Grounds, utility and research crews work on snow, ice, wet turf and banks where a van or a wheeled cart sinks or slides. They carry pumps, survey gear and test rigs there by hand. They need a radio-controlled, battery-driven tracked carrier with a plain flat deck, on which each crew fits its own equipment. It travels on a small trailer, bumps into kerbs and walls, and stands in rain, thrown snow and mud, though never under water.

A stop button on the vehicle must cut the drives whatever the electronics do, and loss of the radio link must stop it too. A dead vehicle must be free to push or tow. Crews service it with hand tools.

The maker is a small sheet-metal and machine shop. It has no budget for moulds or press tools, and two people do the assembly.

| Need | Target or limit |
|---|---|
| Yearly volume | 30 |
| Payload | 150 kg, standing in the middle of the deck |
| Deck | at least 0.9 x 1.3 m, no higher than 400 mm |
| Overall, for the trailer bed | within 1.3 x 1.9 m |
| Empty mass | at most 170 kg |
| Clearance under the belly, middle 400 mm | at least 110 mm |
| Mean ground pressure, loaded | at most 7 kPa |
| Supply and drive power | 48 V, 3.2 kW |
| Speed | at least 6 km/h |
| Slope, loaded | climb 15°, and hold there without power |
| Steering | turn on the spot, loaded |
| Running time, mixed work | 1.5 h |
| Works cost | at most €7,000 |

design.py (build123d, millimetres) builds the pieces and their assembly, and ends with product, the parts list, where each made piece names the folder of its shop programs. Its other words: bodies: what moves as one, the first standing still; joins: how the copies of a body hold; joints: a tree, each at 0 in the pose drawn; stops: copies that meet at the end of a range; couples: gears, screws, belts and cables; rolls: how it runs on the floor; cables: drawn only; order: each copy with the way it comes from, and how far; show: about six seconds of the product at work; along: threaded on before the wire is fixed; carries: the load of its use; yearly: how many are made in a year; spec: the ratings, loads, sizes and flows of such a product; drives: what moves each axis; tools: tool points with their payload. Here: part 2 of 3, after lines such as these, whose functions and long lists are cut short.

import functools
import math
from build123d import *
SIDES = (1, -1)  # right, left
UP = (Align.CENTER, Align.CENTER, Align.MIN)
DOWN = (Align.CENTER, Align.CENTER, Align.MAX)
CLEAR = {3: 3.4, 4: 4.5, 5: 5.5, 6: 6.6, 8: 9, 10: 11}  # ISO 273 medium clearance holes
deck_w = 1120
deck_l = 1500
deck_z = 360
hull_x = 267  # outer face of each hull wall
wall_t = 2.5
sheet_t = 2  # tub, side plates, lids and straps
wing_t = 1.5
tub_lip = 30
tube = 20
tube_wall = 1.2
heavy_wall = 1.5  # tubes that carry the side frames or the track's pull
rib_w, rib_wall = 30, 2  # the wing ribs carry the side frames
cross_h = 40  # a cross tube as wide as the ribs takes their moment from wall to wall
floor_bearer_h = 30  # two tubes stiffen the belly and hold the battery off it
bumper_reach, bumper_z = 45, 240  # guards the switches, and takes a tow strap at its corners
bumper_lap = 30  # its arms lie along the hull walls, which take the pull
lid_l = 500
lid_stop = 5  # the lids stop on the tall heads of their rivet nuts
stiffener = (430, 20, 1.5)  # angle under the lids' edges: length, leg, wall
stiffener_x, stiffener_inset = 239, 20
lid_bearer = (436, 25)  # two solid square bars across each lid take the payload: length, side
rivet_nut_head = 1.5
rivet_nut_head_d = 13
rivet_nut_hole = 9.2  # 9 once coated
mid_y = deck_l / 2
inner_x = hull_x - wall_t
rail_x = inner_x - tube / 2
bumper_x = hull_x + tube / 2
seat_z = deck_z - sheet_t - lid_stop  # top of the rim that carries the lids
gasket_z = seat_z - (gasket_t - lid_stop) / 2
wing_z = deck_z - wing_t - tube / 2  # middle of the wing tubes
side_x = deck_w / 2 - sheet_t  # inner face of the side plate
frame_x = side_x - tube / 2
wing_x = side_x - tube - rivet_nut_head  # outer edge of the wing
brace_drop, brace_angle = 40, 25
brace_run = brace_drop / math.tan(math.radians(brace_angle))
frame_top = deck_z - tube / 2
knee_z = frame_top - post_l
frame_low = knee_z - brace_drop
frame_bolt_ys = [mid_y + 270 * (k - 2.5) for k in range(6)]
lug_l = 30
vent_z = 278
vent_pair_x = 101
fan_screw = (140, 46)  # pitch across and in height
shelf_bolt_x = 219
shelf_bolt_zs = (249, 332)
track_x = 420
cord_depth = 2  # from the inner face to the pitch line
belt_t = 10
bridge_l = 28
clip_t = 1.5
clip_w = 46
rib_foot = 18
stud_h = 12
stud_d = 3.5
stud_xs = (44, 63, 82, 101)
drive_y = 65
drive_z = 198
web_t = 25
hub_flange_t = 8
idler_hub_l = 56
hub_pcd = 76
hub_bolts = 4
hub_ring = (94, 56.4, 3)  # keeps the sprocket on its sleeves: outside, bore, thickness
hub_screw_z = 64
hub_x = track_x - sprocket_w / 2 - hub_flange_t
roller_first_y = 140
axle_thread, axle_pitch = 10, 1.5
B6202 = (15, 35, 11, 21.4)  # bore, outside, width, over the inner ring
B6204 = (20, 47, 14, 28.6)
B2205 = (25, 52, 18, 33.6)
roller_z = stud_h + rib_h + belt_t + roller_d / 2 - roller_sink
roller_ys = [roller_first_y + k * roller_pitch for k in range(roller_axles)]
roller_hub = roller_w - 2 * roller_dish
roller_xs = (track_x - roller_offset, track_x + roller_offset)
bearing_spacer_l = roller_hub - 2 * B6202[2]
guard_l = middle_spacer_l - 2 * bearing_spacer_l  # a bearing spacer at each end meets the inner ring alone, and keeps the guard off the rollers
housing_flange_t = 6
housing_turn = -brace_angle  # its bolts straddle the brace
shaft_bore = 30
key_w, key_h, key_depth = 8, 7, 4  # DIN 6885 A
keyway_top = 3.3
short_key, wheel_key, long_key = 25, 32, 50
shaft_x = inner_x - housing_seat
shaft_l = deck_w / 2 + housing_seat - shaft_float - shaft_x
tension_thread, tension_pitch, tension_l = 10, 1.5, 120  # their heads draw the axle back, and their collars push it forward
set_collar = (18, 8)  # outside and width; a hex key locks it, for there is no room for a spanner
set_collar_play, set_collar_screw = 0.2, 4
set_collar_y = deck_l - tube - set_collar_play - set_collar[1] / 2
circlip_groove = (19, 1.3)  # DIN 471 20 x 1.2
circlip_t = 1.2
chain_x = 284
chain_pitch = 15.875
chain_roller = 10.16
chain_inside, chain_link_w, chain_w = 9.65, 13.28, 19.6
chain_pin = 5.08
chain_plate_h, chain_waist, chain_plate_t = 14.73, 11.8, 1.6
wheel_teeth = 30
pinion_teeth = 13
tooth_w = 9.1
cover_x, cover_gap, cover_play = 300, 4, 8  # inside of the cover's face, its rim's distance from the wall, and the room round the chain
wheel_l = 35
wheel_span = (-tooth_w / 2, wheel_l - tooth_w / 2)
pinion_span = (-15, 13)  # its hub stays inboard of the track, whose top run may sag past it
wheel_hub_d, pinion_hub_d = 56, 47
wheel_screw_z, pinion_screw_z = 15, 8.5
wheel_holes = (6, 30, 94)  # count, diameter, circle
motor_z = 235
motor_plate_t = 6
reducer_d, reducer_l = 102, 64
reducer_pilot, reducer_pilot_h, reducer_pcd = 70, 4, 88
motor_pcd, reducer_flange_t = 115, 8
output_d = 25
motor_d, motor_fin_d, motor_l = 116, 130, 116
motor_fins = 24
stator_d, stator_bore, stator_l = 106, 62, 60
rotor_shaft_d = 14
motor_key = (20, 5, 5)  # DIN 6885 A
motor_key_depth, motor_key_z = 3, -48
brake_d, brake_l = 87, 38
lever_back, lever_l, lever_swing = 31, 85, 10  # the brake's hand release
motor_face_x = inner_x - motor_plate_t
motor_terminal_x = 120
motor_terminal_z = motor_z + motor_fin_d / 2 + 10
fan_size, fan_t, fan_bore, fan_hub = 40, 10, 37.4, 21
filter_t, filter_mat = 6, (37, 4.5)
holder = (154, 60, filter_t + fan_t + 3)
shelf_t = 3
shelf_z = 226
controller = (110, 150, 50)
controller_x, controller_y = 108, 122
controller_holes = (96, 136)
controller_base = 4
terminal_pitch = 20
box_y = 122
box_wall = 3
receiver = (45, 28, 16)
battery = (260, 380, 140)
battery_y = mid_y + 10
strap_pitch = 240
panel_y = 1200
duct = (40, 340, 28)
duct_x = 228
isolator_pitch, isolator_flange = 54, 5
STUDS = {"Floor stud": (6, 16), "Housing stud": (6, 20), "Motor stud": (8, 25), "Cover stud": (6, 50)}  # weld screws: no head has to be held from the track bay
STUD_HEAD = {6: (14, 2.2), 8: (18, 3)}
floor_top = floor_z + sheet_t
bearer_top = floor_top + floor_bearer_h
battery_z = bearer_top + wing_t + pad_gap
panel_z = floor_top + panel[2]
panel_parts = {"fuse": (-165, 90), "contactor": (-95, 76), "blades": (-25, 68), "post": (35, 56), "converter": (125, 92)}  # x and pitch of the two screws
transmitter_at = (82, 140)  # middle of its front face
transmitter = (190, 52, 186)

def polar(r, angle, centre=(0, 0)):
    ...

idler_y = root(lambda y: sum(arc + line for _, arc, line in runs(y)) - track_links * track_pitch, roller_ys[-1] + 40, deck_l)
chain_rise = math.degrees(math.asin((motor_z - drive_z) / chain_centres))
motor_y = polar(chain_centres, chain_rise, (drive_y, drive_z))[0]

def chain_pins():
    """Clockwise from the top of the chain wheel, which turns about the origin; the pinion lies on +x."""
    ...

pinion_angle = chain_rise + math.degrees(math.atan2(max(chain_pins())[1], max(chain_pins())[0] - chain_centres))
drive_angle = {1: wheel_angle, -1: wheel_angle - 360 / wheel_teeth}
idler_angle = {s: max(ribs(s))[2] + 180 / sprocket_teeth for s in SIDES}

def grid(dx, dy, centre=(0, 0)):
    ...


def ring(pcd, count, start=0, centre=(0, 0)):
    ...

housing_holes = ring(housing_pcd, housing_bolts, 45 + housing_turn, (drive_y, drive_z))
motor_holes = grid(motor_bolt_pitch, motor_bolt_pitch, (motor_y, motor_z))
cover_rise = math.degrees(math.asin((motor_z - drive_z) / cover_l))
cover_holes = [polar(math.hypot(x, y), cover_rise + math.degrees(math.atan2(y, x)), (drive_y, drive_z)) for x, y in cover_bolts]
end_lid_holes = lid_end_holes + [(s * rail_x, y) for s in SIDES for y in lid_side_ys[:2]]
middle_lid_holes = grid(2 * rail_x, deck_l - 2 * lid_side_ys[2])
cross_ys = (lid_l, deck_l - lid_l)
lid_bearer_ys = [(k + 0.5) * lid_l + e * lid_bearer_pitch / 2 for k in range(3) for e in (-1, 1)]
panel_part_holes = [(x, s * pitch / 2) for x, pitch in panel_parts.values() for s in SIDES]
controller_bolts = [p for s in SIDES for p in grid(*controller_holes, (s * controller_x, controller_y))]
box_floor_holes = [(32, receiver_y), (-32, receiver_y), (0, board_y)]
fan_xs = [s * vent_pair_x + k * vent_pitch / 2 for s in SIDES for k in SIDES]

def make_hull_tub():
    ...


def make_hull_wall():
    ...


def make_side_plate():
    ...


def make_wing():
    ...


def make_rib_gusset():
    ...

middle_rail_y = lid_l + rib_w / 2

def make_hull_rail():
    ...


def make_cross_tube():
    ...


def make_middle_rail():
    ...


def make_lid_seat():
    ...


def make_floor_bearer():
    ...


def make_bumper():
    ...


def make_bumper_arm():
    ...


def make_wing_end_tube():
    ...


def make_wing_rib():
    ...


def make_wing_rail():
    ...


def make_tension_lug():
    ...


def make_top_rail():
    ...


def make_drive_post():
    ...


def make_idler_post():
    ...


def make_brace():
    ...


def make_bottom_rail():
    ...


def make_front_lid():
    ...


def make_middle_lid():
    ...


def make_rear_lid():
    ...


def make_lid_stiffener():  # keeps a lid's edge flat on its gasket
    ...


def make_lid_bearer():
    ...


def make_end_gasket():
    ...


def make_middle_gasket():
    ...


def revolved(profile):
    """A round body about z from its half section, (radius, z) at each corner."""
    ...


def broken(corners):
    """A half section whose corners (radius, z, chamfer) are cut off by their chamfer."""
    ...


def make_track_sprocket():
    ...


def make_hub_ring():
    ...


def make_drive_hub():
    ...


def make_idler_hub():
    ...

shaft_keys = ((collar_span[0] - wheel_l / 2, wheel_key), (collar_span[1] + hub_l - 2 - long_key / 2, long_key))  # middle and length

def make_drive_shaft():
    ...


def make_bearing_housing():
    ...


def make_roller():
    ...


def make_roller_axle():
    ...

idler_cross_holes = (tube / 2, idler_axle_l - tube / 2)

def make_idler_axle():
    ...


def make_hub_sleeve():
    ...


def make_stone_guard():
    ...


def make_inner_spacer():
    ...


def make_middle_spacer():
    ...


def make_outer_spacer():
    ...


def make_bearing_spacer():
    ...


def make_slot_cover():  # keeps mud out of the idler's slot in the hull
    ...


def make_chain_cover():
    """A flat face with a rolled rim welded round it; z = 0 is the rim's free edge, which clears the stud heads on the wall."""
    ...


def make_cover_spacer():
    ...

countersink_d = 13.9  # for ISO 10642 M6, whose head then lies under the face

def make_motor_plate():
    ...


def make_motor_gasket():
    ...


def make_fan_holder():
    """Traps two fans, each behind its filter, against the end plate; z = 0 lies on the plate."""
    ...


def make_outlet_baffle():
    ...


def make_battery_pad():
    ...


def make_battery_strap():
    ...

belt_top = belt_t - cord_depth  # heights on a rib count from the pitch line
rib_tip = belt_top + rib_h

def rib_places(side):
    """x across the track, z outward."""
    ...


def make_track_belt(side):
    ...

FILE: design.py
def make_track_clips(side):
    with BuildPart() as clip:
        with BuildSketch(Plane.YZ):
            with Locations((0, belt_t / 2 - cord_depth)):
                RectangleRounded(bridge_l + 2 * clip_t, belt_t, 2 + clip_t)
                RectangleRounded(bridge_l, belt_t - 2 * clip_t, 2, mode=Mode.SUBTRACT)
            with Locations((0, belt_top)):
                Rectangle(rib_foot - 1, belt_t, mode=Mode.SUBTRACT)
        extrude(amount=clip_w / 2, both=True)
    return Part(Compound([clip.part.solid().moved(place) for place in rib_places(side)]).wrapped)


def make_track_studs(side):
    tip = rib_tip + stud_h
    stud = revolved([(0, belt_top + 4), (stud_d / 2, belt_top + 4), (stud_d / 2, tip - 6), (0.4, tip), (0, tip)]).solid()
    return Part(Compound([stud.moved(place * Pos(s * x, 0)) for place in rib_places(side) for s in SIDES for x in stud_xs]).wrapped)


def link_places():
    pins = [Vector(p) for p in chain_pins()]
    return [Location((p + q) / 2, (0, 0, math.degrees(math.atan2(q.Y - p.Y, q.X - p.X)))) for p, q in zip(pins, pins[1:] + pins[:1])]


def chain_link(start, pin_d, pin_l, bore=0):
    """Two waisted plates, from start each side of the middle, and the two rollers or pins between them."""
    thickness = (chain_link_w - chain_inside) / 2 if bore else chain_plate_t
    with BuildPart() as link:
        with BuildSketch(Plane.XY.offset(start), Plane.XY.offset(-start - thickness)):
            SlotCenterToCenter(chain_pitch, chain_plate_h)
            with GridLocations(0, chain_waist + chain_pitch, 1, 2):
                Circle(chain_pitch / 2, mode=Mode.SUBTRACT)
        extrude(amount=thickness)
        with GridLocations(chain_pitch, 0, 2, 1):
            Cylinder(pin_d / 2, pin_l)
            if bore:
                Cylinder(bore / 2, chain_w, mode=Mode.SUBTRACT)
    return link.part.solid()


def make_chain():
    links = chain_link(chain_inside / 2, chain_roller, chain_inside, chain_pin + 0.08), chain_link(chain_link_w / 2 + 0.05, chain_pin, chain_w)
    return Part(Compound([links[k % 2].moved(place) for k, place in enumerate(link_places())]).wrapped)


def chain_sprocket(teeth, bore, hub, ends, screw_z, holes=None):
    """ISO 606 tooth form; a gap and the keyway point along +x, and the hub runs between the ends."""
    pitch = chain_pitch / 2 / math.sin(math.pi / teeth)
    top, seat, flank, span = pitch + 0.22 * chain_pitch, 0.505 * chain_roller, 0.12 * chain_roller * (teeth + 2), 70 - 45 / teeth
    end, centre = polar(seat, 180 - span, (pitch, 0)), polar(seat + flank, 180 - span, (pitch, 0))
    far, r = math.hypot(*centre), top + 0.3
    tip = polar(r, math.degrees(math.atan2(centre[1], centre[0]) - math.acos((far ** 2 + r ** 2 - flank ** 2) / (2 * far * r))))
    taper, half = top - chain_pitch / 2, tooth_w / 2
    with BuildSketch() as gap:
        with BuildLine():
            ThreePointArc(end, (pitch - seat, 0), (end[0], -end[1]))
            for s in SIDES:
                RadiusArc((end[0], s * end[1]), (tip[0], s * tip[1]), -s * flank)
            Polyline((tip[0], -tip[1]), (r + 1, -tip[1]), (r + 1, tip[1]), tip)
        make_face()
    with BuildPart() as wheel:
        add(revolved([(bore / 2, -half), (taper, -half), (top, 2 - half), (top, half - 2), (taper, half), (bore / 2, half)]))
        add(revolved([(bore / 2, ends[0]), (hub / 2, ends[0]), (hub / 2, ends[1]), (bore / 2, ends[1])]))
        if holes:
            with PolarLocations(holes[2] / 2, holes[0], 180 / holes[0]):
                Cylinder(holes[1] / 2, tooth_w, mode=Mode.SUBTRACT)
        with BuildSketch(Plane.XY.offset(-half)):
            with PolarLocations(0, teeth):
                add(gap.sketch)
        extrude(amount=tooth_w, mode=Mode.SUBTRACT)
        Box(bore / 2 + keyway_top, key_w, 2 * wheel_l, align=(Align.MIN, Align.CENTER, Align.CENTER), mode=Mode.SUBTRACT)
        with Locations(Plane.YZ.offset(bore / 2) * Pos(0, screw_z)):
            Cylinder(6 / 2, hub / 2, align=UP, mode=Mode.SUBTRACT)  # M6 set screw on the key
    return wheel.part


def make_chain_wheel():
    return chain_sprocket(wheel_teeth, shaft_bore, wheel_hub_d, wheel_span, wheel_screw_z, wheel_holes)


def make_pinion():
    return chain_sprocket(pinion_teeth, output_d, pinion_hub_d, pinion_span, pinion_screw_z)


# ---------------------------------------------------------------- bought: gearmotor
# Its flange lies on z = 0 and its shaft points along +z; the terminals stand on +x.

motor_front, motor_back = -reducer_l, -reducer_l - motor_l
output_end = chain_x + pinion_span[1] - motor_face_x
lever_z = motor_back - lever_back
stator_z = (motor_front + motor_back) / 2
motor_terminal = motor_terminal_x - motor_face_x
phase_pitch = 16
sun_d = 24


def make_reducer_case():
    flange = motor_front + reducer_flange_t
    with BuildPart() as case:
        add(revolved(broken([(output_d / 2 + 0.05, reducer_pilot_h), (reducer_pilot / 2, reducer_pilot_h, 0.5), (reducer_pilot / 2, 0), (reducer_d / 2, 0, 1), (reducer_d / 2, flange),
                             (motor_fin_d / 2, flange, 1), (motor_fin_d / 2, motor_front), (sun_d / 2 + 0.05, motor_front), (sun_d / 2 + 0.05, motor_front + 6),
                             (42, motor_front + 6), (42, -22), (output_d / 2 + 0.05, -22)])))
        with PolarLocations(reducer_pcd / 2, 4):
            Cylinder(6 / 2, 14, align=DOWN, mode=Mode.SUBTRACT)
        with Locations((0, 0, motor_front)):
            with PolarLocations(motor_pcd / 2, 4, 45):
                Cylinder(CLEAR[6] / 2, reducer_flange_t, align=UP, mode=Mode.SUBTRACT)
    return case.part


def make_reducer_input():
    """The sun, with the keyed hub that takes the motor's shaft."""
    with BuildPart() as sun:
        add(revolved([(rotor_shaft_d / 2, motor_front + 1), (sun_d / 2, motor_front + 1), (sun_d / 2, motor_front + 6.1), (sun_d / 2 + 2, motor_front + 6.1),
                      (sun_d / 2 + 2, -28.1), (0, -28.1), (0, -34), (rotor_shaft_d / 2, -34)]))
        with Locations((0, 0, -34)):
            Box(rotor_shaft_d / 2 + 2.3, motor_key[1], reducer_l, align=(Align.MIN, Align.CENTER, Align.MAX), mode=Mode.SUBTRACT)
    return sun.part


def make_reducer_output():
    """The shaft with its planet carrier."""
    with BuildPart() as output:
        add(revolved(broken([(0, output_end), (output_d / 2 - 0.01, output_end, 1), (output_d / 2 - 0.01, -22.1), (41, -22.1), (41, motor_front + 6.1),
                             (sun_d / 2 + 2.5, motor_front + 6.1), (sun_d / 2 + 2.5, -28), (0, -28)])))
        with BuildSketch(Plane.YZ.offset(output_d / 2 - key_depth)):
            with Locations((0, chain_x + sum(pinion_span) / 2 - motor_face_x)):
                SlotOverall(short_key, key_w, rotation=90)
        extrude(amount=key_h, mode=Mode.SUBTRACT)
    return output.part


def make_motor_housing():
    shield = 10
    with BuildPart() as housing:
        with BuildSketch(Plane.XY.offset(motor_back)):
            Circle(motor_d / 2)
            with PolarLocations(motor_d / 2, motor_fins):
                Rectangle(motor_fin_d - motor_d, 4)
        extrude(amount=motor_l)
        with Locations((0, 0, motor_front)):
            Cylinder(motor_fin_d / 2 + 0.5, shield, align=DOWN)
            with PolarLocations(motor_pcd / 2, 4, 45):
                Cylinder(6 / 2, shield - 1, align=DOWN, mode=Mode.SUBTRACT)
        with Locations((motor_d / 2 - 2, 0, motor_terminal)):  # terminal block with three phase studs and the Hall socket
            Box(motor_terminal_z - motor_z - motor_d / 2 - 4, 30, 4 * phase_pitch + 6, align=(Align.MIN, Align.CENTER, Align.CENTER))
        with Locations(*[Plane.YZ.offset(motor_terminal_z - motor_z) * Pos(0, motor_terminal + (k - 1.5) * phase_pitch) for k in range(4)]):
            Cylinder(4, 6, align=DOWN)
        with Locations((0, 0, stator_z)):
            Cylinder(stator_d / 2, motor_l - 2 * shield, mode=Mode.SUBTRACT)
            Cylinder(rotor_shaft_d / 2 + 0.05, motor_l, mode=Mode.SUBTRACT)
    return housing.part


def make_motor_stator():
    slots = 12
    with BuildPart() as stator:
        with BuildSketch(Plane.XY.offset(stator_z)):
            Circle(stator_d / 2)
            Circle(stator_bore / 2, mode=Mode.SUBTRACT)
            with PolarLocations(stator_bore / 2, slots, 180 / slots):
                Rectangle(26, 2, mode=Mode.SUBTRACT)
        extrude(amount=stator_l / 2, both=True)
        with BuildSketch(Plane.XY.offset(stator_z)):  # the coils' ends
            with PolarLocations((stator_d + stator_bore) / 4 - 1, slots):
                RectangleRounded(15, 14, 3)
        extrude(amount=stator_l / 2 + 12, both=True)
    return stator.part


def make_motor_rotor():
    """The magnet rotor, its shaft, and the brake disc on its tail."""
    shaft, drum, stop = rotor_shaft_d / 2, stator_bore / 2 - 0.8, 11
    with BuildPart() as rotor:
        add(revolved([(0, -35), (shaft, -35), (shaft, motor_front - 10.1), (stop, motor_front - 10.1), (stop, stator_z + stator_l / 2), (drum, stator_z + stator_l / 2),
                      (drum, stator_z - stator_l / 2), (stop, stator_z - stator_l / 2), (stop, motor_back + 10.1), (shaft, motor_back + 10.1),
                      (shaft, motor_back - 0.2), (31, motor_back - 0.2), (31, motor_back - 6.2), (12, motor_back - 6.2), (12, motor_back - 18), (0, motor_back - 18)]))
        with Locations((0, 0, stator_z)):
            with PolarLocations(20, 8):
                Cylinder(4, stator_l, mode=Mode.SUBTRACT)
        with BuildSketch(Plane.YZ.offset(shaft - motor_key_depth)):
            with Locations((0, motor_key_z)):
                SlotOverall(*motor_key[:2], rotation=90)
        extrude(amount=motor_key[2], mode=Mode.SUBTRACT)
    return rotor.part


def make_motor_brake():
    with BuildPart() as brake:
        add(revolved(broken([(32, motor_back), (brake_d / 2, motor_back), (brake_d / 2, motor_back - brake_l, 1.5), (0, motor_back - brake_l),
                             (0, motor_back - 20), (13, motor_back - 20), (13, motor_back - 6.4), (32, motor_back - 6.4)])))
        with Locations((brake_d / 2, 0, motor_back - brake_l / 2)):
            Box(12, 12, 10)  # coil plug
        with Locations(Plane.XZ * Pos(0, lever_z)):
            Cylinder(2.5, brake_d + 12)  # the lever's pins
    return brake.part


def make_brake_lever():
    """Latched over, it holds the brake off, so that the vehicle can be pushed or towed without power."""
    inside = brake_d / 2 + 2
    with BuildPart() as lever:
        with BuildSketch(Plane.XY.offset(lever_z)):
            Circle(inside + 3)
            Circle(inside, mode=Mode.SUBTRACT)
            split(bisect_by=Plane.YZ.offset(-6))
        extrude(amount=5, both=True)
        with Locations(Plane.YZ.offset(inside + 1) * Pos(0, lever_z)):
            Cylinder(4, lever_l - inside - 1, align=UP)
        with Locations(Plane.XZ * Pos(0, lever_z)):
            Cylinder(2.55, 2 * brake_d, mode=Mode.SUBTRACT)
    return lever.part


# ---------------------------------------------------------------- bought: electrics

def make_fan_frame():
    with BuildPart() as frame:
        with BuildSketch():
            RectangleRounded(fan_size, fan_size, 3.4)
            Circle(fan_bore / 2, mode=Mode.SUBTRACT)
            with GridLocations(32, 32, 2, 2):
                Circle(3.5 / 2, mode=Mode.SUBTRACT)
        extrude(amount=fan_t)
        with BuildSketch(Plane.XY.offset(fan_t)):
            Circle(fan_hub / 2)
            with PolarLocations(14.5, 3, 90):
                Rectangle(9.4, 3.8)
        extrude(amount=-2)
    return frame.part


def make_fan_rotor():
    with BuildPart() as rotor:
        with Locations((0, 0, 4.2)):
            Cylinder(fan_hub / 2, 7.2)
            with PolarLocations(14, 7):
                Box(7.6, 7, 0.8, rotation=(45, 0, 0))
    return rotor.part


def make_filter_frame():
    """Its cross keeps the mat off the fan."""
    side, depth = filter_mat
    with BuildPart() as frame:
        with BuildSketch():
            RectangleRounded(fan_size, fan_size, 3.4)
            with GridLocations(side / 2, side / 2, 2, 2):
                RectangleRounded(side / 2 - 2, side / 2 - 2, 2, mode=Mode.SUBTRACT)
        extrude(amount=filter_t)
        with BuildSketch():
            RectangleRounded(side, side, 2)
        extrude(amount=depth, mode=Mode.SUBTRACT)
    return frame.part


def make_filter_mat():
    side, depth = filter_mat
    with BuildPart() as mat:
        with BuildSketch():
            RectangleRounded(side, side, 2)
        extrude(amount=depth)
    return mat.part


terminal_y = controller[1] / 2 - 28
terminal_z = controller[2] + 6
plug_z = 26


def make_motor_controller():
    """Five studs on top: battery plus and minus and three phases; two signal sockets in its end."""
    w, l, h = controller
    with BuildPart() as unit:
        with BuildSketch():
            RectangleRounded(w, l, 5)
            with GridLocations(*controller_holes, 2, 2):
                Circle(CLEAR[5] / 2, mode=Mode.SUBTRACT)
        extrude(amount=controller_base)
        with BuildSketch():
            RectangleRounded(w, l - 30, 3)
        extrude(amount=h)
        with Locations((0, -22, h)):
            with GridLocations(10, 0, 10, 1):
                Box(6, l - 60, 32, mode=Mode.SUBTRACT)  # fins in the fans' stream
        with Locations((0, terminal_y, h)):
            with GridLocations(terminal_pitch, 0, 5, 1):
                Cylinder(6, terminal_z - h, align=UP)
        with Locations((0, l / 2 - 15, plug_z)):
            with GridLocations(50, 0, 2, 1):
                Box(20, 16, 10)
    return unit.part


def make_terminal_boot():
    grip = 11.6 / 2  # stretched over the post of 12
    with BuildPart() as boot:
        add(revolved([(grip, 0), (8, 0), (8, 8), (5, 11), (3.5, 11), (3.5, 6), (grip, 6)]))
    return boot.part


def make_receiver():
    with BuildPart() as unit:
        with BuildSketch():
            RectangleRounded(*receiver[:2], 3)
        extrude(amount=receiver[2])
        with Locations((0, receiver[1] / 2 - 5, receiver[2])):
            Box(26, 8, 8, mode=Mode.SUBTRACT)  # servo sockets
    return unit.part


battery_post = (60, 100, 10)  # on its rear face: from the middle, above its foot, length
main_fuse = (24, 22)  # side and length


def make_battery():
    x, z, length = battery_post
    with BuildPart() as pack:
        Box(*battery, align=UP)
        fillet(pack.edges(), 5)
        with Locations(Plane((0, battery[1] / 2, z), (-1, 0, 0), (0, 1, 0))):
            with GridLocations(2 * x, 0, 2, 1):
                Cylinder(9, length, align=UP)
            Box(20, 14, length, align=UP)  # charging plug
            with Locations((x, 0)):
                Cylinder(8 / 2, length, align=UP, mode=Mode.SUBTRACT)  # M8 in the plus post
        with Locations((0, 0, battery[2])):
            with GridLocations(180, 0, 2, 1):
                Box(30, 110, 30, mode=Mode.SUBTRACT)  # hand grips
    return pack.part


def make_main_fuse():
    """It is screwed straight onto the plus post, so no lead is left unfused."""
    side, length = main_fuse
    with BuildPart() as fuse:
        with BuildSketch():
            RectangleRounded(side, side, 3)
        extrude(amount=length)
        Cylinder(5, length + stud_top, align=UP)
        Cylinder(8 / 2, battery_post[2] - 1, align=DOWN)
    return fuse.part


def panel_unit(name, width, size, studs, round_body=False):
    """A foot with two screw holes, a body on it, and studs on top."""
    pitch = panel_parts[name][1]
    with BuildPart() as unit:
        with BuildSketch():
            RectangleRounded(width, pitch + 14, 5)
            with GridLocations(0, pitch, 1, 2):
                Circle(CLEAR[5] / 2, mode=Mode.SUBTRACT)
        extrude(amount=controller_base)
        with BuildSketch():
            Circle(size[0] / 2) if round_body else RectangleRounded(*size[:2], 4)
        extrude(amount=size[2])
        with Locations(*[(x, y, size[2]) for x, y in studs]):
            Cylinder(5, stud_top, align=UP)
    return unit.part


stud_top = 8
fuse_size, fuse_studs = (34, 72, 26), [(0, 25), (9, -25), (-9, -25)]
contactor_size, contactor_studs = (58, 58, 60), [(0, 16), (0, -16), (-17, 0), (17, 0)]
blades_size, blades_studs = (36, 52, 24), [(-9, 16), (9, 16), (-9, -16), (9, -16)]
post_size, post_studs = (30, 38, 22), [(0, -10), (0, 10)]
converter_size, converter_studs = (74, 74, 32), [(-20, 24), (20, 24), (-20, -24), (20, -24)]


def make_fuse_holder():
    return panel_unit("fuse", 34, fuse_size, fuse_studs)


def make_contactor():
    return panel_unit("contactor", 40, contactor_size, contactor_studs, True)


def make_fuse_block():
    return panel_unit("blades", 36, blades_size, blades_studs)


def make_minus_post():
    return panel_unit("post", 30, post_size, post_studs)


def make_converter():
    return panel_unit("converter", 74, converter_size, converter_studs)


def make_cable_duct():
    w, l, h = duct
    with BuildPart() as part:
        Box(w, l, h, align=UP)
        with Locations((0, 0, sheet_t)):
            Box(w - 2 * sheet_t, l, h - 2 * sheet_t, align=UP, mode=Mode.SUBTRACT)
            Box(w - 16, l, h, align=UP, mode=Mode.SUBTRACT)
        with GridLocations(0, strap_pitch, 1, 2):
            Cylinder(CLEAR[3] / 2, sheet_t, align=UP, mode=Mode.SUBTRACT)
    return part.part


tie_base = (28, 28, 5)
loom_tie_r, lead_tie_r = 14, 4.6


def cable_tie(r):
    """A self-adhesive base, and the tie round cables that run along y."""
    with BuildPart() as part:
        Box(*tie_base, align=UP)
        with BuildSketch(Plane.XZ):
            with Locations((0, tie_base[2] + r)):
                Circle(r + 1.3)
                Circle(r - 0.1, mode=Mode.SUBTRACT)
        extrude(amount=2.4, both=True)
    return part.part


# Panel fittings: z = 0 is the outer face of the sheet.

def make_stop_body():
    with BuildPart() as body:
        add(revolved(broken([(0, -13), (11, -13), (11, 0), (14.75, 0), (14.75, 11, 1), (9.2, 11), (9.2, 5), (0, 5)])))
        Box(3, 12.6, 1.6, align=(Align.CENTER, Align.MIN, Align.MAX))  # lug against turning
    return body.part


def make_stop_head():
    with BuildPart() as head:
        with Locations((0, 0, 20)):
            Cylinder(20, 19, align=UP)
        fillet(head.edges().group_by(Axis.Z)[-1], 9.5)
        with Locations((0, 0, 10)):
            Cylinder(9.15, 10, align=UP)
    return head.part


stop_depth = 47


def make_stop_contacts():
    with BuildPart() as contacts:
        with Locations((0, 0, -13)):
            Box(29.5, 29.5, 6, align=DOWN)
            with GridLocations(10, 0, 2, 1):
                Box(9.7, 38, stop_depth - 13, align=DOWN)
    return contacts.part


isolator_depth = 52


def make_isolator():
    """Its body stands behind the sheet, on a flange with two bolts; its neck passes through."""
    with BuildPart() as body:
        add(revolved(broken([(0, 8 - isolator_depth), (20, 8 - isolator_depth, 1), (20, -sheet_t), (11, -sheet_t), (11, 14, 1), (0, 14)])))
        with BuildSketch(Plane.XY.offset(-sheet_t)):
            RectangleRounded(isolator_pitch + 16, 42, 8)
            with GridLocations(isolator_pitch, 0, 2, 1):
                Circle(CLEAR[6] / 2, mode=Mode.SUBTRACT)
        extrude(amount=-isolator_flange)
        with Locations((0, 0, -isolator_depth)):
            with GridLocations(28, 0, 2, 1):
                Cylinder(5, 8, align=UP)
        with Locations((0, 0, 14)):
            Cylinder(6, 4, mode=Mode.SUBTRACT)
    return body.part


def make_isolator_key():
    with BuildPart() as key:
        with Locations((0, 0, 12)):
            Cylinder(6, 12, align=UP)
        with BuildSketch(Plane.XY.offset(22)):
            SlotOverall(44, 8, rotation=90)
        extrude(amount=14)
    return key.part


socket_depth = 18


def make_charging_socket():
    with BuildPart() as socket:
        add(revolved(broken([(0, -socket_depth), (7, -socket_depth), (7, -11), (10, -11), (10, 0), (12, 0), (12, 12, 1.5), (0, 12)])))
    return socket.part


def panel_nut(d, flats, height):
    with BuildPart() as nut:
        with BuildSketch():
            RegularPolygon(flats / 2, 6, major_radius=False)
            Circle(d / 2, mode=Mode.SUBTRACT)
        extrude(amount=height)
    return nut.part


# ---------------------------------------------------------------- bought: what stands on the deck

def make_spiral_gland():
    """M12 gland with a ribbed tail, for a payload's cable; a blanking plug shuts it until then."""
    bend_r, bend, turns = 60, 35, 6
    along = lambda a: Plane((0, bend_r * (math.cos(math.radians(a)) - 1), 14 + bend_r * math.sin(math.radians(a))), (1, 0, 0), (0, *polar(1, 90 + a)))
    with BuildPart() as gland:
        with BuildSketch():
            RegularPolygon(8.5, 6, major_radius=False)
        extrude(amount=4)
        add(revolved(broken([(0, -9), (6, -9), (6, 0), (8, 0), (8, 14, 1), (0, 14)])))
        with BuildSketch(along(0)):
            Circle(5)
        revolve(axis=Axis((0, -bend_r, 14), (1, 0, 0)), revolution_arc=bend)
        for k in range(1, turns + 1):
            with Locations(along(bend * k / turns)):
                Cylinder(7.4 - 0.25 * k, 3.4)
        with Locations(along(bend)):
            Cylinder(3.5, 10, mode=Mode.SUBTRACT)
    return gland.part


def make_aerial_base():
    with BuildPart() as base:
        add(revolved([(0, -10), (6, -10), (6, 0), (26, 0), (26, 1), (22, 2.5), (3.2, 2.5), (3.2, -4), (0, -4)]))
    return base.part


def make_aerial_stub():
    with BuildPart() as stub:
        with BuildSketch(Plane.XY.offset(2.5)):
            RegularPolygon(5.5, 6, major_radius=False)
        extrude(amount=4)
        with Locations((0, 0, -4)):
            Cylinder(3.2, 17, align=UP)
    return stub.part


# The transmitter stands on z = 0; its front face is y = 0.
stick_x, stick_z, stick_well = 54, 141, 27
shoulder, crown = (40, 10), 21  # the top: run and rise of each shoulder, and height of the arch
screen, screen_z = (108, 60), 62
eye_z = 100


def front(offset=0):
    return Plane.XZ.offset(offset)


def make_transmitter_case():
    w, depth, h = transmitter
    with BuildPart() as case:
        with BuildSketch(front()) as face:
            with BuildLine():
                left, right = ((s * (w / 2 - shoulder[0]), h + shoulder[1]) for s in (-1, 1))
                Polyline(left, (-w / 2, h), (-w / 2, 8), (w / 2, 8), (w / 2, h), right)
                ThreePointArc(right, (0, h + crown), left)
            make_face()
            fillet(face.vertices().group_by(Axis.Y)[0], 24)
            fillet([v for v in face.vertices() if abs(v.Y - h) < 0.1], 18)
        extrude(amount=-depth)
        chamfer(case.faces().sort_by(Axis.Y)[0].edges(), 5)
        with BuildSketch():  # foot
            with Locations((0, depth / 2 + 10)):
                RectangleRounded(w - 36, depth + 16, 10)
        extrude(amount=10)
        with BuildSketch(front()):
            with Locations((0, screen_z)):
                Rectangle(*screen)
            with Locations(*[(s * stick_x, stick_z) for s in SIDES]):
                Circle(stick_well)
        extrude(amount=-3, mode=Mode.SUBTRACT)
        with BuildSketch(front()):  # keys, roller and trims
            with Locations(*[(-73, 38 + 14 * k) for k in range(4)]):
                RectangleRounded(20, 9, 3)
            with Locations((70, 64)):
                RectangleRounded(13, 40, 5)
            with Locations(*[(s * 73, 95) for s in SIDES]):
                RectangleRounded(23, 9, 2)
            with Locations(*[(s * 45, 106) for s in SIDES]):
                RectangleRounded(16, 6, 2)
            with Locations(*[(s * 20, z) for s in SIDES for z in (120, 158)]):
                RectangleRounded(5, 18, 2)
            with Locations(*[(12 * (k - 2.5), 176) for k in range(6)]):
                Circle(3)
        extrude(amount=3)
        with BuildSketch(front()):  # speaker, and the seams that part the sloping top from the face
            with Locations((0, 157)):
                RectangleRounded(30, 18, 3)
            with Locations(*[(s * 40, 186) for s in SIDES]):
                Rectangle(1.5, 16)
        extrude(amount=-1, mode=Mode.SUBTRACT)
        with BuildSketch(front()):  # knobs
            with Locations(*[(s * 21, 192) for s in SIDES]):
                Circle(6.5)
        extrude(amount=12)
        with Locations((0, depth - 12, h + 14)):  # aerial
            Cylinder(5, 44, align=UP)
        with Locations((0, depth - 12, h + 60)):
            Cylinder(4.5, 54, rotation=(0, 90, 0))
    return case.part


def make_transmitter_screen():
    with BuildPart() as glass:
        with BuildSketch(front(-3)):
            with Locations((0, screen_z)):
                Rectangle(*screen)
        extrude(amount=2)
    return glass.part


def make_transmitter_gimbal():
    with BuildPart() as gimbal:
        Cylinder(stick_well, 5, align=UP)
        chamfer(gimbal.edges().group_by(Axis.Z)[-1], 1.5)
        with Locations((0, 0, 5)):
            Box(34, 26, 7, mode=Mode.SUBTRACT)
            with PolarLocations(stick_well - 4.5, 4, 55):  # its sunk screws
                Cylinder(1.5, 2, mode=Mode.SUBTRACT)
        Box(22, 14, 6, align=UP)
        Cylinder(2, 20, align=UP)
        with Locations((0, 0, 18)):
            Cylinder(4.5, 12, align=UP)
    return gimbal.part


def make_transmitter_switch():
    with BuildPart() as switch:
        add(revolved([(0, 0), (4.5, 0), (4.5, 3), (1.4, 3), (2.2, 20), (0, 21)]))
    return switch.part


def make_transmitter_eye():
    with BuildPart() as plate:
        with BuildSketch(front()):
            with Locations((0, eye_z + 20)):
                RectangleRounded(24, 40, 3)
            with Locations((0, eye_z + 39)):  # power key
                RectangleRounded(32, 12, 2)
        extrude(amount=3)
        with Locations((0, -7, eye_z + 4)):
            Torus(5, 1.6, rotation=(0, 90, 0))
    return plate.part


def make_neck_strap():
    width, t = 26, 1.5
    fall = [((0, -14, eye_z + 3), (1, 0, 0), 12), ((-8, -18, 76), (1, 0, -0.4), width), ((-44, -22, 42), (1, -0.3, -0.8), width),
            ((-72, -14, 10), (0.5, -1, -0.3), width), ((-104, 0, t / 2), (-0.3, -1, 0), width)]
    with BuildPart() as strap:
        for k, (at, across_way, w) in enumerate(fall):
            way = Vector(fall[min(k + 1, len(fall) - 1)][0]) - Vector(fall[max(k - 1, 0)][0])
            way = Vector(way.X, way.Y, 0) if k == len(fall) - 1 else way
            side = Vector(across_way).normalized()
            with BuildSketch(Plane(at, side, way - side * way.dot(side))):
                Rectangle(w, t)
        loft(ruled=True)
        with BuildSketch() as loop:
            Polygon((-92, -18), (-235, 50), (-350, 115), (-570, 370), (-440, 400), (-245, 245), (-125, 100), align=None)
            fillet(loop.vertices().sort_by(Axis.X)[:-1], 30)
            offset(amount=-width, mode=Mode.SUBTRACT)
        extrude(amount=t)
    return strap.part


def make_pocket_camera():
    """It lies on z = 0, along +x from its head."""
    with BuildPart() as camera:
        for start, length, size in ((0, 42, (32, 32)), (62, 104, (32, 38)), (168, 44, (32, 38))):
            with BuildSketch(Plane.YZ.offset(start)):
                with Locations((0, size[1] / 2)):
                    RectangleRounded(*size, 8)
            extrude(amount=length)
        with Locations(Plane.YZ * Pos(0, 18)):
            Cylinder(9, 200, align=UP)
        with Locations(Plane.YZ.offset(48) * Pos(0, 18)):
            Cylinder(14, 14, align=UP)
        with Locations((21, -16, 16)):
            Box(24, 4, 20, mode=Mode.SUBTRACT)  # lens
        with Locations((115, 0, 38)):
            Box(30, 16, 2, mode=Mode.SUBTRACT)  # screen
        with Locations((140, 0, 38), (154, 0, 38)):
            Cylinder(3.5, 3)  # keys
        with BuildSketch(front(16)):  # seam of the card door
            with Locations((176, 17)):
                Rectangle(20, 16)
                Rectangle(17, 13, mode=Mode.SUBTRACT)
        extrude(amount=-1, mode=Mode.SUBTRACT)
    return camera.part


# ---------------------------------------------------------------- bought: standard parts

BUTTON = {5: (9.5, 2.75, 3), 6: (10.5, 3.3, 4), 8: (14, 4.4, 5)}  # ISO 7380: head, height, key
HEXAGON = {5: (8, 3.5), 6: (10, 4), 8: (13, 5.3), 10: (16, 6.4), 12: (18, 7.5)}  # ISO 4017: flats, head height
LOCKNUT = {5: (4.7, 6.2), 6: (5.2, 7), 8: (6.8, 9.2), 10: (8.4, 11.4), 12: (10.8, 14.4)}  # ISO 7040: hexagon, overall
WASHER = {5: (5.3, 10, 1), 6: (6.4, 12, 1.6), 8: (8.4, 16, 1.6), 10: (10.5, 20, 2), 12: (13, 24, 2.5)}  # ISO 7089


def with_socket(profile, top, key, depth):
    with BuildPart() as screw:
        add(revolved(profile))
        with BuildSketch(Plane.XY.offset(top)):
            RegularPolygon(key / 2, 6, major_radius=False)
        extrude(amount=-depth, mode=Mode.SUBTRACT)
    return screw.part


def shank(d, length):
    return [(0, -length), (d / 2 - 0.6, -length), (d / 2, 0.6 - length)]


def button_screw(d, length):
    head, h, key = BUTTON[d]
    return with_socket([*shank(d, length), (d / 2, 0), (head / 2, 0), (head / 2, 0.15 * h), (0.45 * head, 0.45 * h), (0.35 * head, 0.8 * h), (0.22 * head, h), (0, h)], h, key, 0.6 * h)


countersunk_head = 13.44


def countersunk_screw():
    return with_socket([*shank(6, 16), (3, 3 - countersunk_head / 2), (countersunk_head / 2, 0), (0, 0)], 0, 4, 2.5)


def weld_stud(d, length):
    head, h = STUD_HEAD[d]
    return revolved(broken([(0, -h), (head / 2, -h, 0.5), (head / 2, 0), (d / 2, 0), (d / 2, length, 0.6), (0, length)]))


def set_screw(d, length):
    return with_socket([*shank(d, length), (d / 2, 0), (0, 0)], 0, d / 2, d / 2)


def make_tension_collar():
    outside, width = set_collar
    with BuildPart() as collar:
        Cylinder(outside / 2, width)
        chamfer(collar.edges().filter_by(GeomType.CIRCLE), 0.5)
        Hole(tension_thread / 2 + 0.05)
        with Locations(Plane.YZ):
            Cylinder(set_collar_screw / 2, outside, align=UP, mode=Mode.SUBTRACT)
    return collar.part


def tapping_screw(length):
    with BuildPart() as screw:
        add(revolved([(0, -length), (0.3, -length), (1.45, 2.3 - length), (1.45, 0), (2.75, 0), (2.75, 1.4), (1.8, 2.4), (0, 2.4)]))
        with Locations((0, 0, 2.4)):
            Box(3, 0.6, 2.4, mode=Mode.SUBTRACT)
            Box(0.6, 3, 2.4, mode=Mode.SUBTRACT)
    return screw.part


def hexagon(flats, height):
    corner = flats / math.sqrt(3)
    with BuildPart(mode=Mode.PRIVATE) as part:
        with BuildSketch():
            RegularPolygon(flats / 2, 6, major_radius=False)
        extrude(amount=height)
        add(revolved([(0, 0), (corner + 0.1, 0), (corner + 0.1, height - 0.07 * flats), (flats / 2 - 0.1, height), (0, height)]), mode=Mode.INTERSECT)
    return part.part


def hex_bolt(d, length):
    with BuildPart() as bolt:
        add(hexagon(*HEXAGON[d]))
        add(revolved([*shank(d, length), (d / 2, 0), (0, 0)]))
    return bolt.part


def locknut(d):
    height, overall = LOCKNUT[d]
    with BuildPart() as part:
        add(hexagon(HEXAGON[d][0], height))
        with Locations((0, 0, height)):
            Cone(0.47 * HEXAGON[d][0], 0.4 * HEXAGON[d][0], overall - height, align=UP)
        Cylinder(d / 2, 4 * height, mode=Mode.SUBTRACT)
    return part.part


def sleeve(bore, outside, length):
    return revolved([(bore / 2, 0), (outside / 2, 0), (outside / 2, length), (bore / 2, length)])


def washer(d):
    return sleeve(*WASHER[d])


def inner_ring(size):
    return sleeve(size[0], size[3], size[2])


def outer_ring(size):
    return revolved(broken([(size[3] / 2 + 0.05, 0), (size[1] / 2, 0, 0.3), (size[1] / 2, size[2], 0.3), (size[3] / 2 + 0.05, size[2])]))


def parallel_key(length, width=key_w, height=key_h):
    with BuildPart() as key:
        with BuildSketch():
            SlotOverall(length, width)
        extrude(amount=height)
        chamfer(key.faces().sort_by(Axis.Z)[0].edges() + key.faces().sort_by(Axis.Z)[-1].edges(), 0.3)
    return key.part


def make_circlip():
    with BuildPart() as clip:
        with BuildSketch():
            with Locations((-0.6, 0)):
                Circle(11.6)
            with Locations((11.4, 3.2), (11.4, -3.2)):
                Circle(2.2)
                Circle(1, mode=Mode.SUBTRACT)
            Circle(circlip_groove[0] / 2, mode=Mode.SUBTRACT)
            Rectangle(30, 2, align=(Align.MIN, Align.CENTER), mode=Mode.SUBTRACT)
        extrude(amount=circlip_t)
    return clip.part


rivet_nut_l = 9  # behind the sheet


def rivet_nut(grip, head):
    """M6, as set in a sheet of that thickness: its shank has folded into a bead behind it."""
    shank, bead = rivet_nut_hole / 2 - 0.05, 5.8
    return revolved(broken([(3, -grip - rivet_nut_l), (shank, -grip - rivet_nut_l, 0.4), (shank, -grip - 1.7), (bead, -grip - 1.7, 0.5), (bead, -grip), (shank, -grip), (shank, 0),
                            (rivet_nut_head_d / 2, 0), (rivet_nut_head_d / 2, head, 0.3), (3.6, head), (3.6, -grip), (3, -grip)]))


# ---------------------------------------------------------------- places

def outward(s, x, y, z, turn=0):
    """Local z points away from the middle on side s; local x is turned from +y towards +z."""
    return Plane((s * x, y, z), (0, *polar(1, turn)), (s, 0, 0)).location


def inward(s, x, y, z, turn=0):
    return outward(-s, -x, y, z, turn)


def upright(s, x, t):
    """For a plate drawn in (y, z) that fills x to x + t on side s."""
    return Plane.YZ.offset(x if s > 0 else -x - t).location


def bar(start, way, up):
    return Plane(start, way, Vector(way).cross(Vector(up))).location


def from_wall(s, length, y, up):
    return bar((hull_x if s > 0 else -hull_x - length, y, wing_z), (1, 0, 0), up)


def facing(way, x, y, z):
    """Local z along y, local y upward."""
    return Plane((x, y, z), (-way, 0, 0), (0, way, 0)).location


def under(x, y, z):
    return Pos(x, y, z) * Rot(180, 0, 0)


TOP, BOTTOM = (0, 0, 1), (0, 0, -1)
far_end = Pos(0, deck_l) * Rot(0, 0, 180)
axles = [(s, y) for s in SIDES for y in roller_ys]
rollers = [(s, x, y) for s, y in axles for x in roller_xs]
guard_spacers = [(s, track_x + e * (guard_l + bearing_spacer_l) / 2, roller_first_y) for s in SIDES for e in (-1, 1)]
roller_bearings = [outward(s, x + d, y, roller_z) for s, x, y in rollers for d in (-roller_hub / 2, bearing_spacer_l / 2)]
shaft_bearings = [outward(s, x, drive_y, drive_z) for s in SIDES for x in (shaft_x, shaft_x + shaft_l - B2205[2])]
idler_bearings = [outward(s, x, idler_y, drive_z) for s in SIDES for x in (hub_x, hub_x + idler_hub_l - B6204[2])]
hubs = [outward(s, hub_x, y, drive_z, angle[s]) for s in SIDES for y, angle in ((drive_y, drive_angle), (idler_y, idler_angle))]
hub_bolt_places = [hub * Pos(*p) for hub in hubs for p in ring(hub_pcd, hub_bolts, 180 / hub_bolts)]
shafts = [outward(s, shaft_x, drive_y, drive_z, drive_angle[s]) for s in SIDES]
housing_seats = [way(s, x, *p) for s in SIDES for way, x in ((inward, inner_x - housing_flange_t), (outward, deck_w / 2 + housing_flange_t)) for p in housing_holes]
chains = [Plane((s * chain_x, drive_y, drive_z), (0, *polar(1, chain_rise)), (1, 0, 0)).location for s in SIDES]
chain_wheels = [outward(s, chain_x, drive_y, drive_z, drive_angle[s]) for s in SIDES]
pinions = [outward(s, chain_x, motor_y, motor_z, pinion_angle) for s in SIDES]
motors = [outward(s, motor_face_x, motor_y, motor_z, 90) for s in SIDES]
outputs = [outward(s, motor_face_x, motor_y, motor_z, pinion_angle) for s in SIDES]
radial = lambda r, z: Plane((r, 0, z), (0, 0, 1), (1, 0, 0)).location
tension_xs = [hull_x + x for x in idler_cross_holes]
collar_ways = [way for s in SIDES for way in (BOTTOM, (s, 0, 0))]  # each collar comes from there, and its set screw points there
collars = [Plane(at, way, (0, 1, 0)).location for at, way in zip([(s * x, set_collar_y, drive_z) for s in SIDES for x in tension_xs], collar_ways)]
lid_screws = end_lid_holes + [(x, mid_y + y) for x, y in middle_lid_holes] + [(-x, deck_l - y) for x, y in end_lid_holes]
lip_screws, rail_screws = [p for p in lid_screws if abs(p[0]) < rail_x], [p for p in lid_screws if abs(p[0]) == rail_x]
fan_screws = grid(*fan_screw, (vent_pair_x, vent_z)) + grid(*fan_screw, (-vent_pair_x, vent_z))[::3]  # the left holder is held across its diagonal
shelf_bolts = [(s * shelf_bolt_x, z) for s in SIDES for z in shelf_bolt_zs]
unit_bolts = [(*p, shelf_z, controller_base, shelf_t) for p in controller_bolts] + [(x, box_y + y, shelf_z, box_wall, shelf_t) for x, y in box_floor_holes] \
    + [(x, panel_y + y, panel_z, controller_base, sheet_t) for x, y in panel_part_holes]  # x, y, seat, thickness above and below it
controller_studs = [(s * controller_x + k * terminal_pitch, controller_y + terminal_y) for s in SIDES for k in range(-2, 3)]
post_y, post_z = battery_y + battery[1] / 2 + battery_post[2], battery_z + battery_post[1]
guard_angle = math.degrees(math.atan2(drive_z - roller_z, drive_y - roller_first_y))
end_stiffener_y = lid_l - stiffener_inset - stiffener[0] / 2
stiffeners = {name: [at * Plane((s * stiffener_x, y, deck_z - sheet_t), (0, 0, -1), (0, s, 0)).location for s in SIDES]
              + [at * Plane((0, y + e * reach, deck_z - sheet_t), (0, 0, -1), (-e, 0, 0)).location for e in edges]
              for name, at, y, reach, edges in (("Front lid", Location(), end_stiffener_y, stiffener[0] / 2, (1,)), ("Middle lid", Location(), mid_y, lid_l / 2 - stiffener_inset, SIDES),
                                                ("Rear lid", far_end, end_stiffener_y, stiffener[0] / 2, (1,)))}
lead_x, lead_y = -duct_x - 12, deck_l - 80  # the stop button's leads follow the left wall, then cross the floor
loom_y = motor_y + 115
loom_ties = [Pos(s * (duct_x + 2), loom_y, floor_top) for s in SIDES]
lead_ties = [Pos(lead_x, panel_y + y, floor_top) for y in (-100, 25, 170)] + [Pos(lead_x / 2, lead_y, floor_top) * Rot(0, 0, 90)] \
    + [Pos(-inner_x, panel_y + y, post_z) * Rot(0, 90, 0) for y in (-70, 70)]  # the last two hold the battery's lead on the wall
on_panel = {name: Pos(x, panel_y, panel_z) for name, (x, _) in panel_parts.items()}
in_box = Pos(0, box_y, shelf_z)
radio = Pos(*transmitter_at, deck_z)
switch_places = [radio * Plane((s * x, 0, z), z_dir=(0, -1, 0)).location for s in SIDES for x, z in ((70, 179), (54, 183))] \
    + [radio * Plane((s * (transmitter[0] - shoulder[0]) / 2, y, transmitter[2] + shoulder[1] / 2), z_dir=(s * shoulder[1], 0, shoulder[0])).location for s in SIDES for y in (14, 38)]


if __name__ == "__main__":
    wall, wing, side_plate, hull_rail, cross_tube = make_hull_wall(), make_wing(), make_side_plate(), make_hull_rail(), make_cross_tube()
    end_tube, wing_rib, wing_rail, lug = make_wing_end_tube(), make_wing_rib(), make_wing_rail(), make_tension_lug()

    top_rail, drive_post, idler_post, brace, bottom_rail = make_top_rail(), make_drive_post(), make_idler_post(), make_brace(), make_bottom_rail()
    end_gasket, housing, shaft = make_end_gasket(), make_bearing_housing(), make_drive_shaft()
    middle_rail, lid_seat, floor_bearer, bumper_arm, gusset, bearer = make_middle_rail(), make_lid_seat(), make_floor_bearer(), make_bumper_arm(), make_rib_gusset(), make_lid_bearer()
    hub_sleeve, clamp_ring, guard, lever, boot = make_hub_sleeve(), make_hub_ring(), make_stone_guard(), make_brake_lever(), make_terminal_boot()
    filter_frame, mat, outlet_baffle, strap_nut = make_filter_frame(), make_filter_mat(), make_outlet_baffle(), rivet_nut(heavy_wall, rivet_nut_head)
    weld_screw = {name: weld_stud(*size) for name, size in STUDS.items()}
    lip_nut, rail_nut, frame_nut = rivet_nut(sheet_t, lid_stop), rivet_nut(tube_wall, lid_stop), rivet_nut(tube_wall, rivet_nut_head)
    angle, pad, loom_tie, lead_tie = make_lid_stiffener(), make_battery_pad(), cable_tie(loom_tie_r), cable_tie(lead_tie_r)
    sprocket, drive_hub, idler_hub, idler_axle, slot_cover_piece = make_track_sprocket(), make_drive_hub(), make_idler_hub(), make_idler_axle(), make_slot_cover()
    roller, axle, circlip = make_roller(), make_roller_axle(), make_circlip()
    inner_spacer, middle_spacer, outer_spacer, bearing_spacer = make_inner_spacer(), make_middle_spacer(), make_outer_spacer(), make_bearing_spacer()
    chain, chain_wheel, pinion = make_chain(), make_chain_wheel(), make_pinion()
    plate, plate_gasket, reducer, sun, output = make_motor_plate(), make_motor_gasket(), make_reducer_case(), make_reducer_input(), make_reducer_output()
    motor_housing, stator, rotor, brake = make_motor_housing(), make_motor_stator(), make_motor_rotor(), make_motor_brake()
    fan_holder, fan_frame, fan_rotor, motor_controller = make_fan_holder(), make_fan_frame(), make_fan_rotor(), make_motor_controller()
    strap, cable_duct, gimbal, switch = make_battery_strap(), make_cable_duct(), make_transmitter_gimbal(), make_transmitter_switch()
    inner = {size: inner_ring(size) for size in (B6202, B6204, B2205)}
    outer = {size: outer_ring(size) for size in (B6202, B6204, B2205)}
    nuts = {d: locknut(d) for d in LOCKNUT}
    washers = {d: washer(d) for d in WASHER}
    button = {size: button_screw(*size) for size in ((5, 12), (5, 16), (5, 30), (6, 12), (6, 16), (8, 20))}
    keys, rotor_key = {length: parallel_key(length) for length in (short_key, wheel_key, long_key)}, parallel_key(*motor_key)
    hub_bolt, tension_screw = hex_bolt(8, 50), hex_bolt(tension_thread, tension_l)
    tension_collar, collar_grub = make_tension_collar(), set_screw(set_collar_screw, 4)
    flat_screw, grub, short_grub, box_screw = countersunk_screw(), set_screw(6, 10), set_screw(6, 8), tapping_screw(9.5)
    thin_nut = panel_nut(12, 17, 4)
    chain_cover, cover_spacer = make_chain_cover(), make_cover_spacer()
    corner_y = tube / 2

    assembly = Compound(children=[
        Location() * make_hull_tub(),  # Hull tub-1
        *[upright(s, inner_x, wall_t) * wall for s in SIDES],  # Hull wall
        *[bar((s * rail_x, mid_y - e * (mid_y - tub_lip), seat_z - tube / 2), (0, e, 0), TOP) * hull_rail for s in SIDES for e in SIDES],  # Hull rail
        *[bar((s * rail_x, middle_rail_y, seat_z - tube / 2), (0, 1, 0), TOP) * middle_rail for s in SIDES],  # Middle rail
        *[bar((-inner_x, y, seat_z - cross_h / 2), (1, 0, 0), BOTTOM) * cross_tube for y in cross_ys],  # Cross tube
        *[bar((s * inner_x, y, seat_z - 1.5 * tube), (-s, 0, 0), TOP) * lid_seat for s in SIDES for y in lid_bearer_ys],  # Lid seat
        *[bar((-inner_x, battery_y + e * strap_pitch / 2, bearer_top - floor_bearer_h / 2), (1, 0, 0), TOP) * floor_bearer for e in SIDES],  # Floor bearer
        *[bar((s * bumper_x, deck_l - bumper_lap, bumper_z), (0, 1, 0), (s, 0, 0)) * bumper_arm for s in SIDES],  # Bumper arm
        bar((-bumper_x, deck_l + bumper_reach, bumper_z), (1, 0, 0), (0, 1, 0)) * make_bumper(),  # Bumper-1
        *[from_wall(s, wing_x - hull_x, y, BOTTOM) * end_tube for s in SIDES for y in (corner_y, deck_l - corner_y)],  # Wing end tube
        *[from_wall(s, wing_x - tube - hull_x, y, BOTTOM) * wing_rib for s in SIDES for y in cross_ys],  # Wing rib
        *[bar((s * hull_x, y + e * (rib_w / 2 - rib_wall - wall_t) + s * wall_t / 2, wing_z - tube / 2), (s, 0, 0), TOP) * gusset for s in SIDES for y in cross_ys for e in SIDES],  # Rib gusset
        *[bar((s * (wing_x - tube / 2), tube, wing_z), (0, 1, 0), (s, 0, 0)) * wing_rail for s in SIDES],  # Wing rail
        *[Pos(s * (inner_x + wing_x) / 2, mid_y, deck_z - wing_t) * wing for s in SIDES],  # Wing
        *[bar((s * tension_xs[0], deck_l - corner_y, drive_z - lug_l / 2), TOP, (0, 1, 0)) * lug for s in SIDES],  # Tension lug
        *[upright(s, side_x, sheet_t) * side_plate for s in SIDES],  # Side plate
        *[bar((s * frame_x, mid_y - s * (mid_y - corner_y), frame_top), (0, s, 0), TOP) * top_rail for s in SIDES],  # Top rail
        *[bar((s * frame_x, corner_y, knee_z), TOP, (0, -1, 0)) * drive_post for s in SIDES],  # Drive post
        *[bar((s * frame_x, deck_l - corner_y, frame_top), BOTTOM, (0, 1, 0)) * idler_post for s in SIDES],  # Idler post
        *[bar((s * frame_x, mid_y + e * (mid_y - corner_y), knee_z), (0, -e * brace_run, -brace_drop), (0, e * brace_drop, -brace_run)) * brace for s in SIDES for e in SIDES],  # Brace
        *[bar((s * frame_x, corner_y + brace_run, frame_low), (0, 1, 0), BOTTOM) * bottom_rail for s in SIDES],  # Bottom rail
        *[outward(s, side_x - tube + tube_wall, y, wing_z) * button[6, 12] for s in SIDES for y in frame_bolt_ys],  # Frame bolt
        *[outward(s, wing_x, y, wing_z) * frame_nut for s in SIDES for y in frame_bolt_ys],  # Frame rivet nut
        Pos(0, 0, deck_z - sheet_t) * make_front_lid(),  # Front lid-1
        Pos(0, mid_y, deck_z - sheet_t) * make_middle_lid(),  # Middle lid-1
        far_end * Pos(0, 0, deck_z - sheet_t) * make_rear_lid(),  # Rear lid-1
        *[end * Pos(0, 0, gasket_z) * end_gasket for end in (Location(), far_end)],  # End gasket
        Pos(0, mid_y, gasket_z) * make_middle_gasket(),  # Middle gasket-1
        *[Pos(x, y, seat_z) * lip_nut for x, y in lip_screws],  # Lip rivet nut
        *[Pos(x, y, seat_z) * rail_nut for x, y in rail_screws],  # Rail rivet nut
        *[p * angle for places in stiffeners.values() for p in places],  # Lid stiffener
        *[outward(1, 0, y, deck_z - sheet_t - lid_bearer[1] / 2) * bearer for y in lid_bearer_ys],  # Lid bearer
        *[Pos(x, y, deck_z) * washers[6] for x, y in lid_screws],  # Lid washer
        *[Pos(x, y, deck_z + WASHER[6][2]) * button[6, 16] for x, y in lid_screws],  # Lid screw

        Pos(track_x, 0) * make_track_belt(1),  # Right track belt-1
        Pos(track_x, 0) * make_track_clips(1),  # Right track clips-1
        Pos(track_x, 0) * make_track_studs(1),  # Right track studs-1
        Pos(-track_x, 0) * make_track_belt(-1),  # Left track belt-1
        Pos(-track_x, 0) * make_track_clips(-1),  # Left track clips-1
        Pos(-track_x, 0) * make_track_studs(-1),  # Left track studs-1
        *[hub * Pos(0, 0, hub_flange_t) * sprocket for hub in hubs],  # Track sprocket
        *[hub * drive_hub for hub in hubs[::2]],  # Drive hub
        *[hub * idler_hub for hub in hubs[1::2]],  # Idler hub
        *[p * Pos(0, 0, hub_flange_t) * hub_sleeve for p in hub_bolt_places],  # Hub sleeve
        *[hub * Pos(0, 0, hub_flange_t + web_t) * clamp_ring for hub in hubs],  # Hub ring
        *[p * Pos(0, 0, hub_flange_t + web_t + hub_ring[2]) * washers[8] for p in hub_bolt_places],  # Hub washer
        *[p * Pos(0, 0, hub_flange_t + web_t + hub_ring[2] + WASHER[8][2]) * hub_bolt for p in hub_bolt_places],  # Hub bolt
        *[p * Rot(180, 0, 0) * nuts[8] for p in hub_bolt_places],  # Hub nut
        *[p * shaft for p in shafts],  # Drive shaft
        *[p * radial(shaft_bore / 2 - key_depth, shaft_keys[1][0]) * keys[long_key] for p in shafts],  # Hub key
        *[hub * radial(shaft_bore / 2 - key_depth + key_h + 10, hub_screw_z) * grub for hub in hubs[::2]],  # Hub set screw
        *[p * chain_wheel for p in chain_wheels],  # Chain wheel
        *[p * radial(shaft_bore / 2 - key_depth, sum(wheel_span) / 2) * keys[wheel_key] for p in chain_wheels],  # Chain wheel key
        *[p * radial(shaft_bore / 2 - key_depth + key_h + 10, wheel_screw_z) * grub for p in chain_wheels],  # Chain wheel set screw
        *[p * inner[B2205] for p in shaft_bearings],  # Shaft bearing inner ring
        *[p * outer[B2205] for p in shaft_bearings],  # Shaft bearing outer ring
        *[p * housing for s in SIDES for p in (inward(s, inner_x, drive_y, drive_z, housing_turn), outward(s, deck_w / 2, drive_y, drive_z, housing_turn))],  # Bearing housing
        *[way(s, x, *p) * weld_screw["Housing stud"] for s in SIDES for way, x in ((inward, hull_x), (outward, side_x)) for p in housing_holes],  # Housing stud
        *[p * washers[6] for p in housing_seats],  # Housing washer
        *[p * Pos(0, 0, WASHER[6][2]) * nuts[6] for p in housing_seats],  # Housing nut

        *[p * chain for p in chains],  # Chain
        *[outward(s, hull_x + cover_gap, drive_y, drive_z, cover_rise) * chain_cover for s in SIDES],  # Chain cover
        *[outward(s, inner_x, *p) * weld_screw["Cover stud"] for s in SIDES for p in cover_holes],  # Cover stud
        *[outward(s, hull_x, *p) * cover_spacer for s in SIDES for p in cover_holes],  # Cover spacer
        *[outward(s, cover_x + wing_t, *p) * washers[6] for s in SIDES for p in cover_holes],  # Cover washer
        *[outward(s, cover_x + wing_t + WASHER[6][2], *p) * nuts[6] for s in SIDES for p in cover_holes],  # Cover nut
        *[p * pinion for p in pinions],  # Pinion
        *[p * radial(output_d / 2 - key_depth, sum(pinion_span) / 2) * keys[short_key] for p in pinions],  # Pinion key
        *[p * radial(output_d / 2 - key_depth + key_h + 8, pinion_screw_z) * short_grub for p in pinions],  # Pinion set screw
        *[p * reducer for p in motors],  # Reducer case
        *[p * sun for p in motors],  # Reducer input
        *[p * output for p in outputs],  # Reducer output
        *[p * motor_housing for p in motors],  # Motor housing
        *[p * stator for p in motors],  # Motor stator
        *[p * rotor for p in motors],  # Motor rotor
        *[p * brake for p in motors],  # Motor brake
        *[p * lever for p in motors],  # Brake lever
        *[p * radial(rotor_shaft_d / 2 - motor_key_depth, motor_key_z) * rotor_key for p in motors],  # Motor key
        *[p * Pos(*at, motor_front + reducer_flange_t) * button[6, 16] for p in motors for at in ring(motor_pcd, 4, 45)],  # Motor screw
        *[outward(s, motor_face_x, motor_y, motor_z) * plate for s in SIDES],  # Motor plate
        *[p * Pos(0, 0, reducer_pilot_h) * plate_gasket for p in motors],  # Motor gasket
        *[p * Pos(*at, motor_plate_t - (countersink_d - countersunk_head) / 2) * flat_screw for p in motors for at in ring(reducer_pcd, 4)],  # Reducer screw
        *[inward(s, motor_face_x, *p) * washers[8] for s in SIDES for p in motor_holes],  # Motor washer
        *[inward(s, hull_x, *p) * weld_screw["Motor stud"] for s in SIDES for p in motor_holes],  # Motor stud
        *[inward(s, motor_face_x - WASHER[8][2], *p) * nuts[8] for s in SIDES for p in motor_holes],  # Motor nut

        *[outward(s, hull_x, y, roller_z) * axle for s, y in axles],  # Roller axle
        *[outward(s, x, y, roller_z, 90) * roller for s, x, y in rollers],  # Roller
        *[p * inner[B6202] for p in roller_bearings],  # Roller bearing inner ring
        *[p * outer[B6202] for p in roller_bearings],  # Roller bearing outer ring
        *[outward(s, x - bearing_spacer_l / 2, y, roller_z) * bearing_spacer for s, x, y in rollers + guard_spacers],  # Bearing spacer
        *[outward(s, hull_x, y, roller_z) * inner_spacer for s, y in axles],  # Inner spacer
        *[outward(s, roller_xs[0] + roller_hub / 2, y, roller_z) * middle_spacer for s in SIDES for y in roller_ys[1:]],  # Middle spacer
        *[outward(-1, -s * track_x - guard_l / 2, roller_first_y, roller_z, guard_angle) * guard for s in SIDES],  # Stone guard
        *[outward(s, roller_xs[1] + roller_hub / 2, y, roller_z) * outer_spacer for s, y in axles],  # Outer spacer
        *[way(s, x, y, roller_z) * washers[axle_thread] for s in SIDES for way, x in ((inward, inner_x), (outward, deck_w / 2)) for y in roller_ys],  # Axle washer
        *[way(s, x, y, roller_z) * Pos(0, 0, WASHER[axle_thread][2]) * nuts[axle_thread] for s in SIDES for way, x in ((inward, inner_x), (outward, deck_w / 2)) for y in roller_ys],  # Axle nut

        *[outward(s, hull_x, idler_y, drive_z) * idler_axle for s in SIDES],  # Idler axle
        *[p * inner[B6204] for p in idler_bearings],  # Idler bearing inner ring
        *[p * outer[B6204] for p in idler_bearings],  # Idler bearing outer ring
        *[outward(s, x, idler_y, drive_z) * circlip for s in SIDES for x in (hub_x - circlip_t, hub_x + idler_hub_l)],  # Circlip
        *[inward(s, inner_x, idler_y, drive_z) * slot_cover_piece for s in SIDES],  # Slot cover
        *[way(s, x, idler_y, drive_z) * washers[12] for s in SIDES for way, x in ((inward, inner_x - sheet_t), (outward, deck_w / 2))],  # Idler washer
        *[way(s, x, idler_y, drive_z) * Pos(0, 0, WASHER[12][2]) * nuts[12] for s in SIDES for way, x in ((inward, inner_x - sheet_t), (outward, deck_w / 2))],  # Idler nut
        *[facing(1, s * x, deck_l, drive_z) * washers[10] for s in SIDES for x in tension_xs],  # Tension washer
        *[facing(1, s * x, deck_l + WASHER[10][2], drive_z) * tension_screw for s in SIDES for x in tension_xs],  # Tension screw
        *[p * tension_collar for p in collars],  # Tension collar
        *[p * radial(tension_thread / 2 + 4, 0) * collar_grub for p in collars],  # Collar set screw

        *[facing(1, s * vent_pair_x, sheet_t, vent_z) * fan_holder for s in SIDES],  # Fan holder
        *[facing(1, x, sheet_t, vent_z) * filter_frame for x in fan_xs],  # Filter frame
        *[facing(1, x, sheet_t, vent_z) * mat for x in fan_xs],  # Filter mat
        *[facing(1, x, sheet_t + filter_t, vent_z) * fan_frame for x in fan_xs],  # Fan frame
        *[facing(1, x, sheet_t + filter_t, vent_z) * fan_rotor for x in fan_xs],  # Fan rotor
        *[facing(-1, x, 0, z) * button[5, 30] for x, z in fan_screws],  # Fan screw
        *[facing(1, x, sheet_t + holder[2], z) * washers[5] for x, z in fan_screws],  # Fan washer
        *[facing(1, x, sheet_t + holder[2] + WASHER[5][2], z) * nuts[5] for x, z in fan_screws],  # Fan nut
        *[Pos(s * vent_pair_x, deck_l - sheet_t, vent_z) * outlet_baffle for s in SIDES],  # Outlet baffle
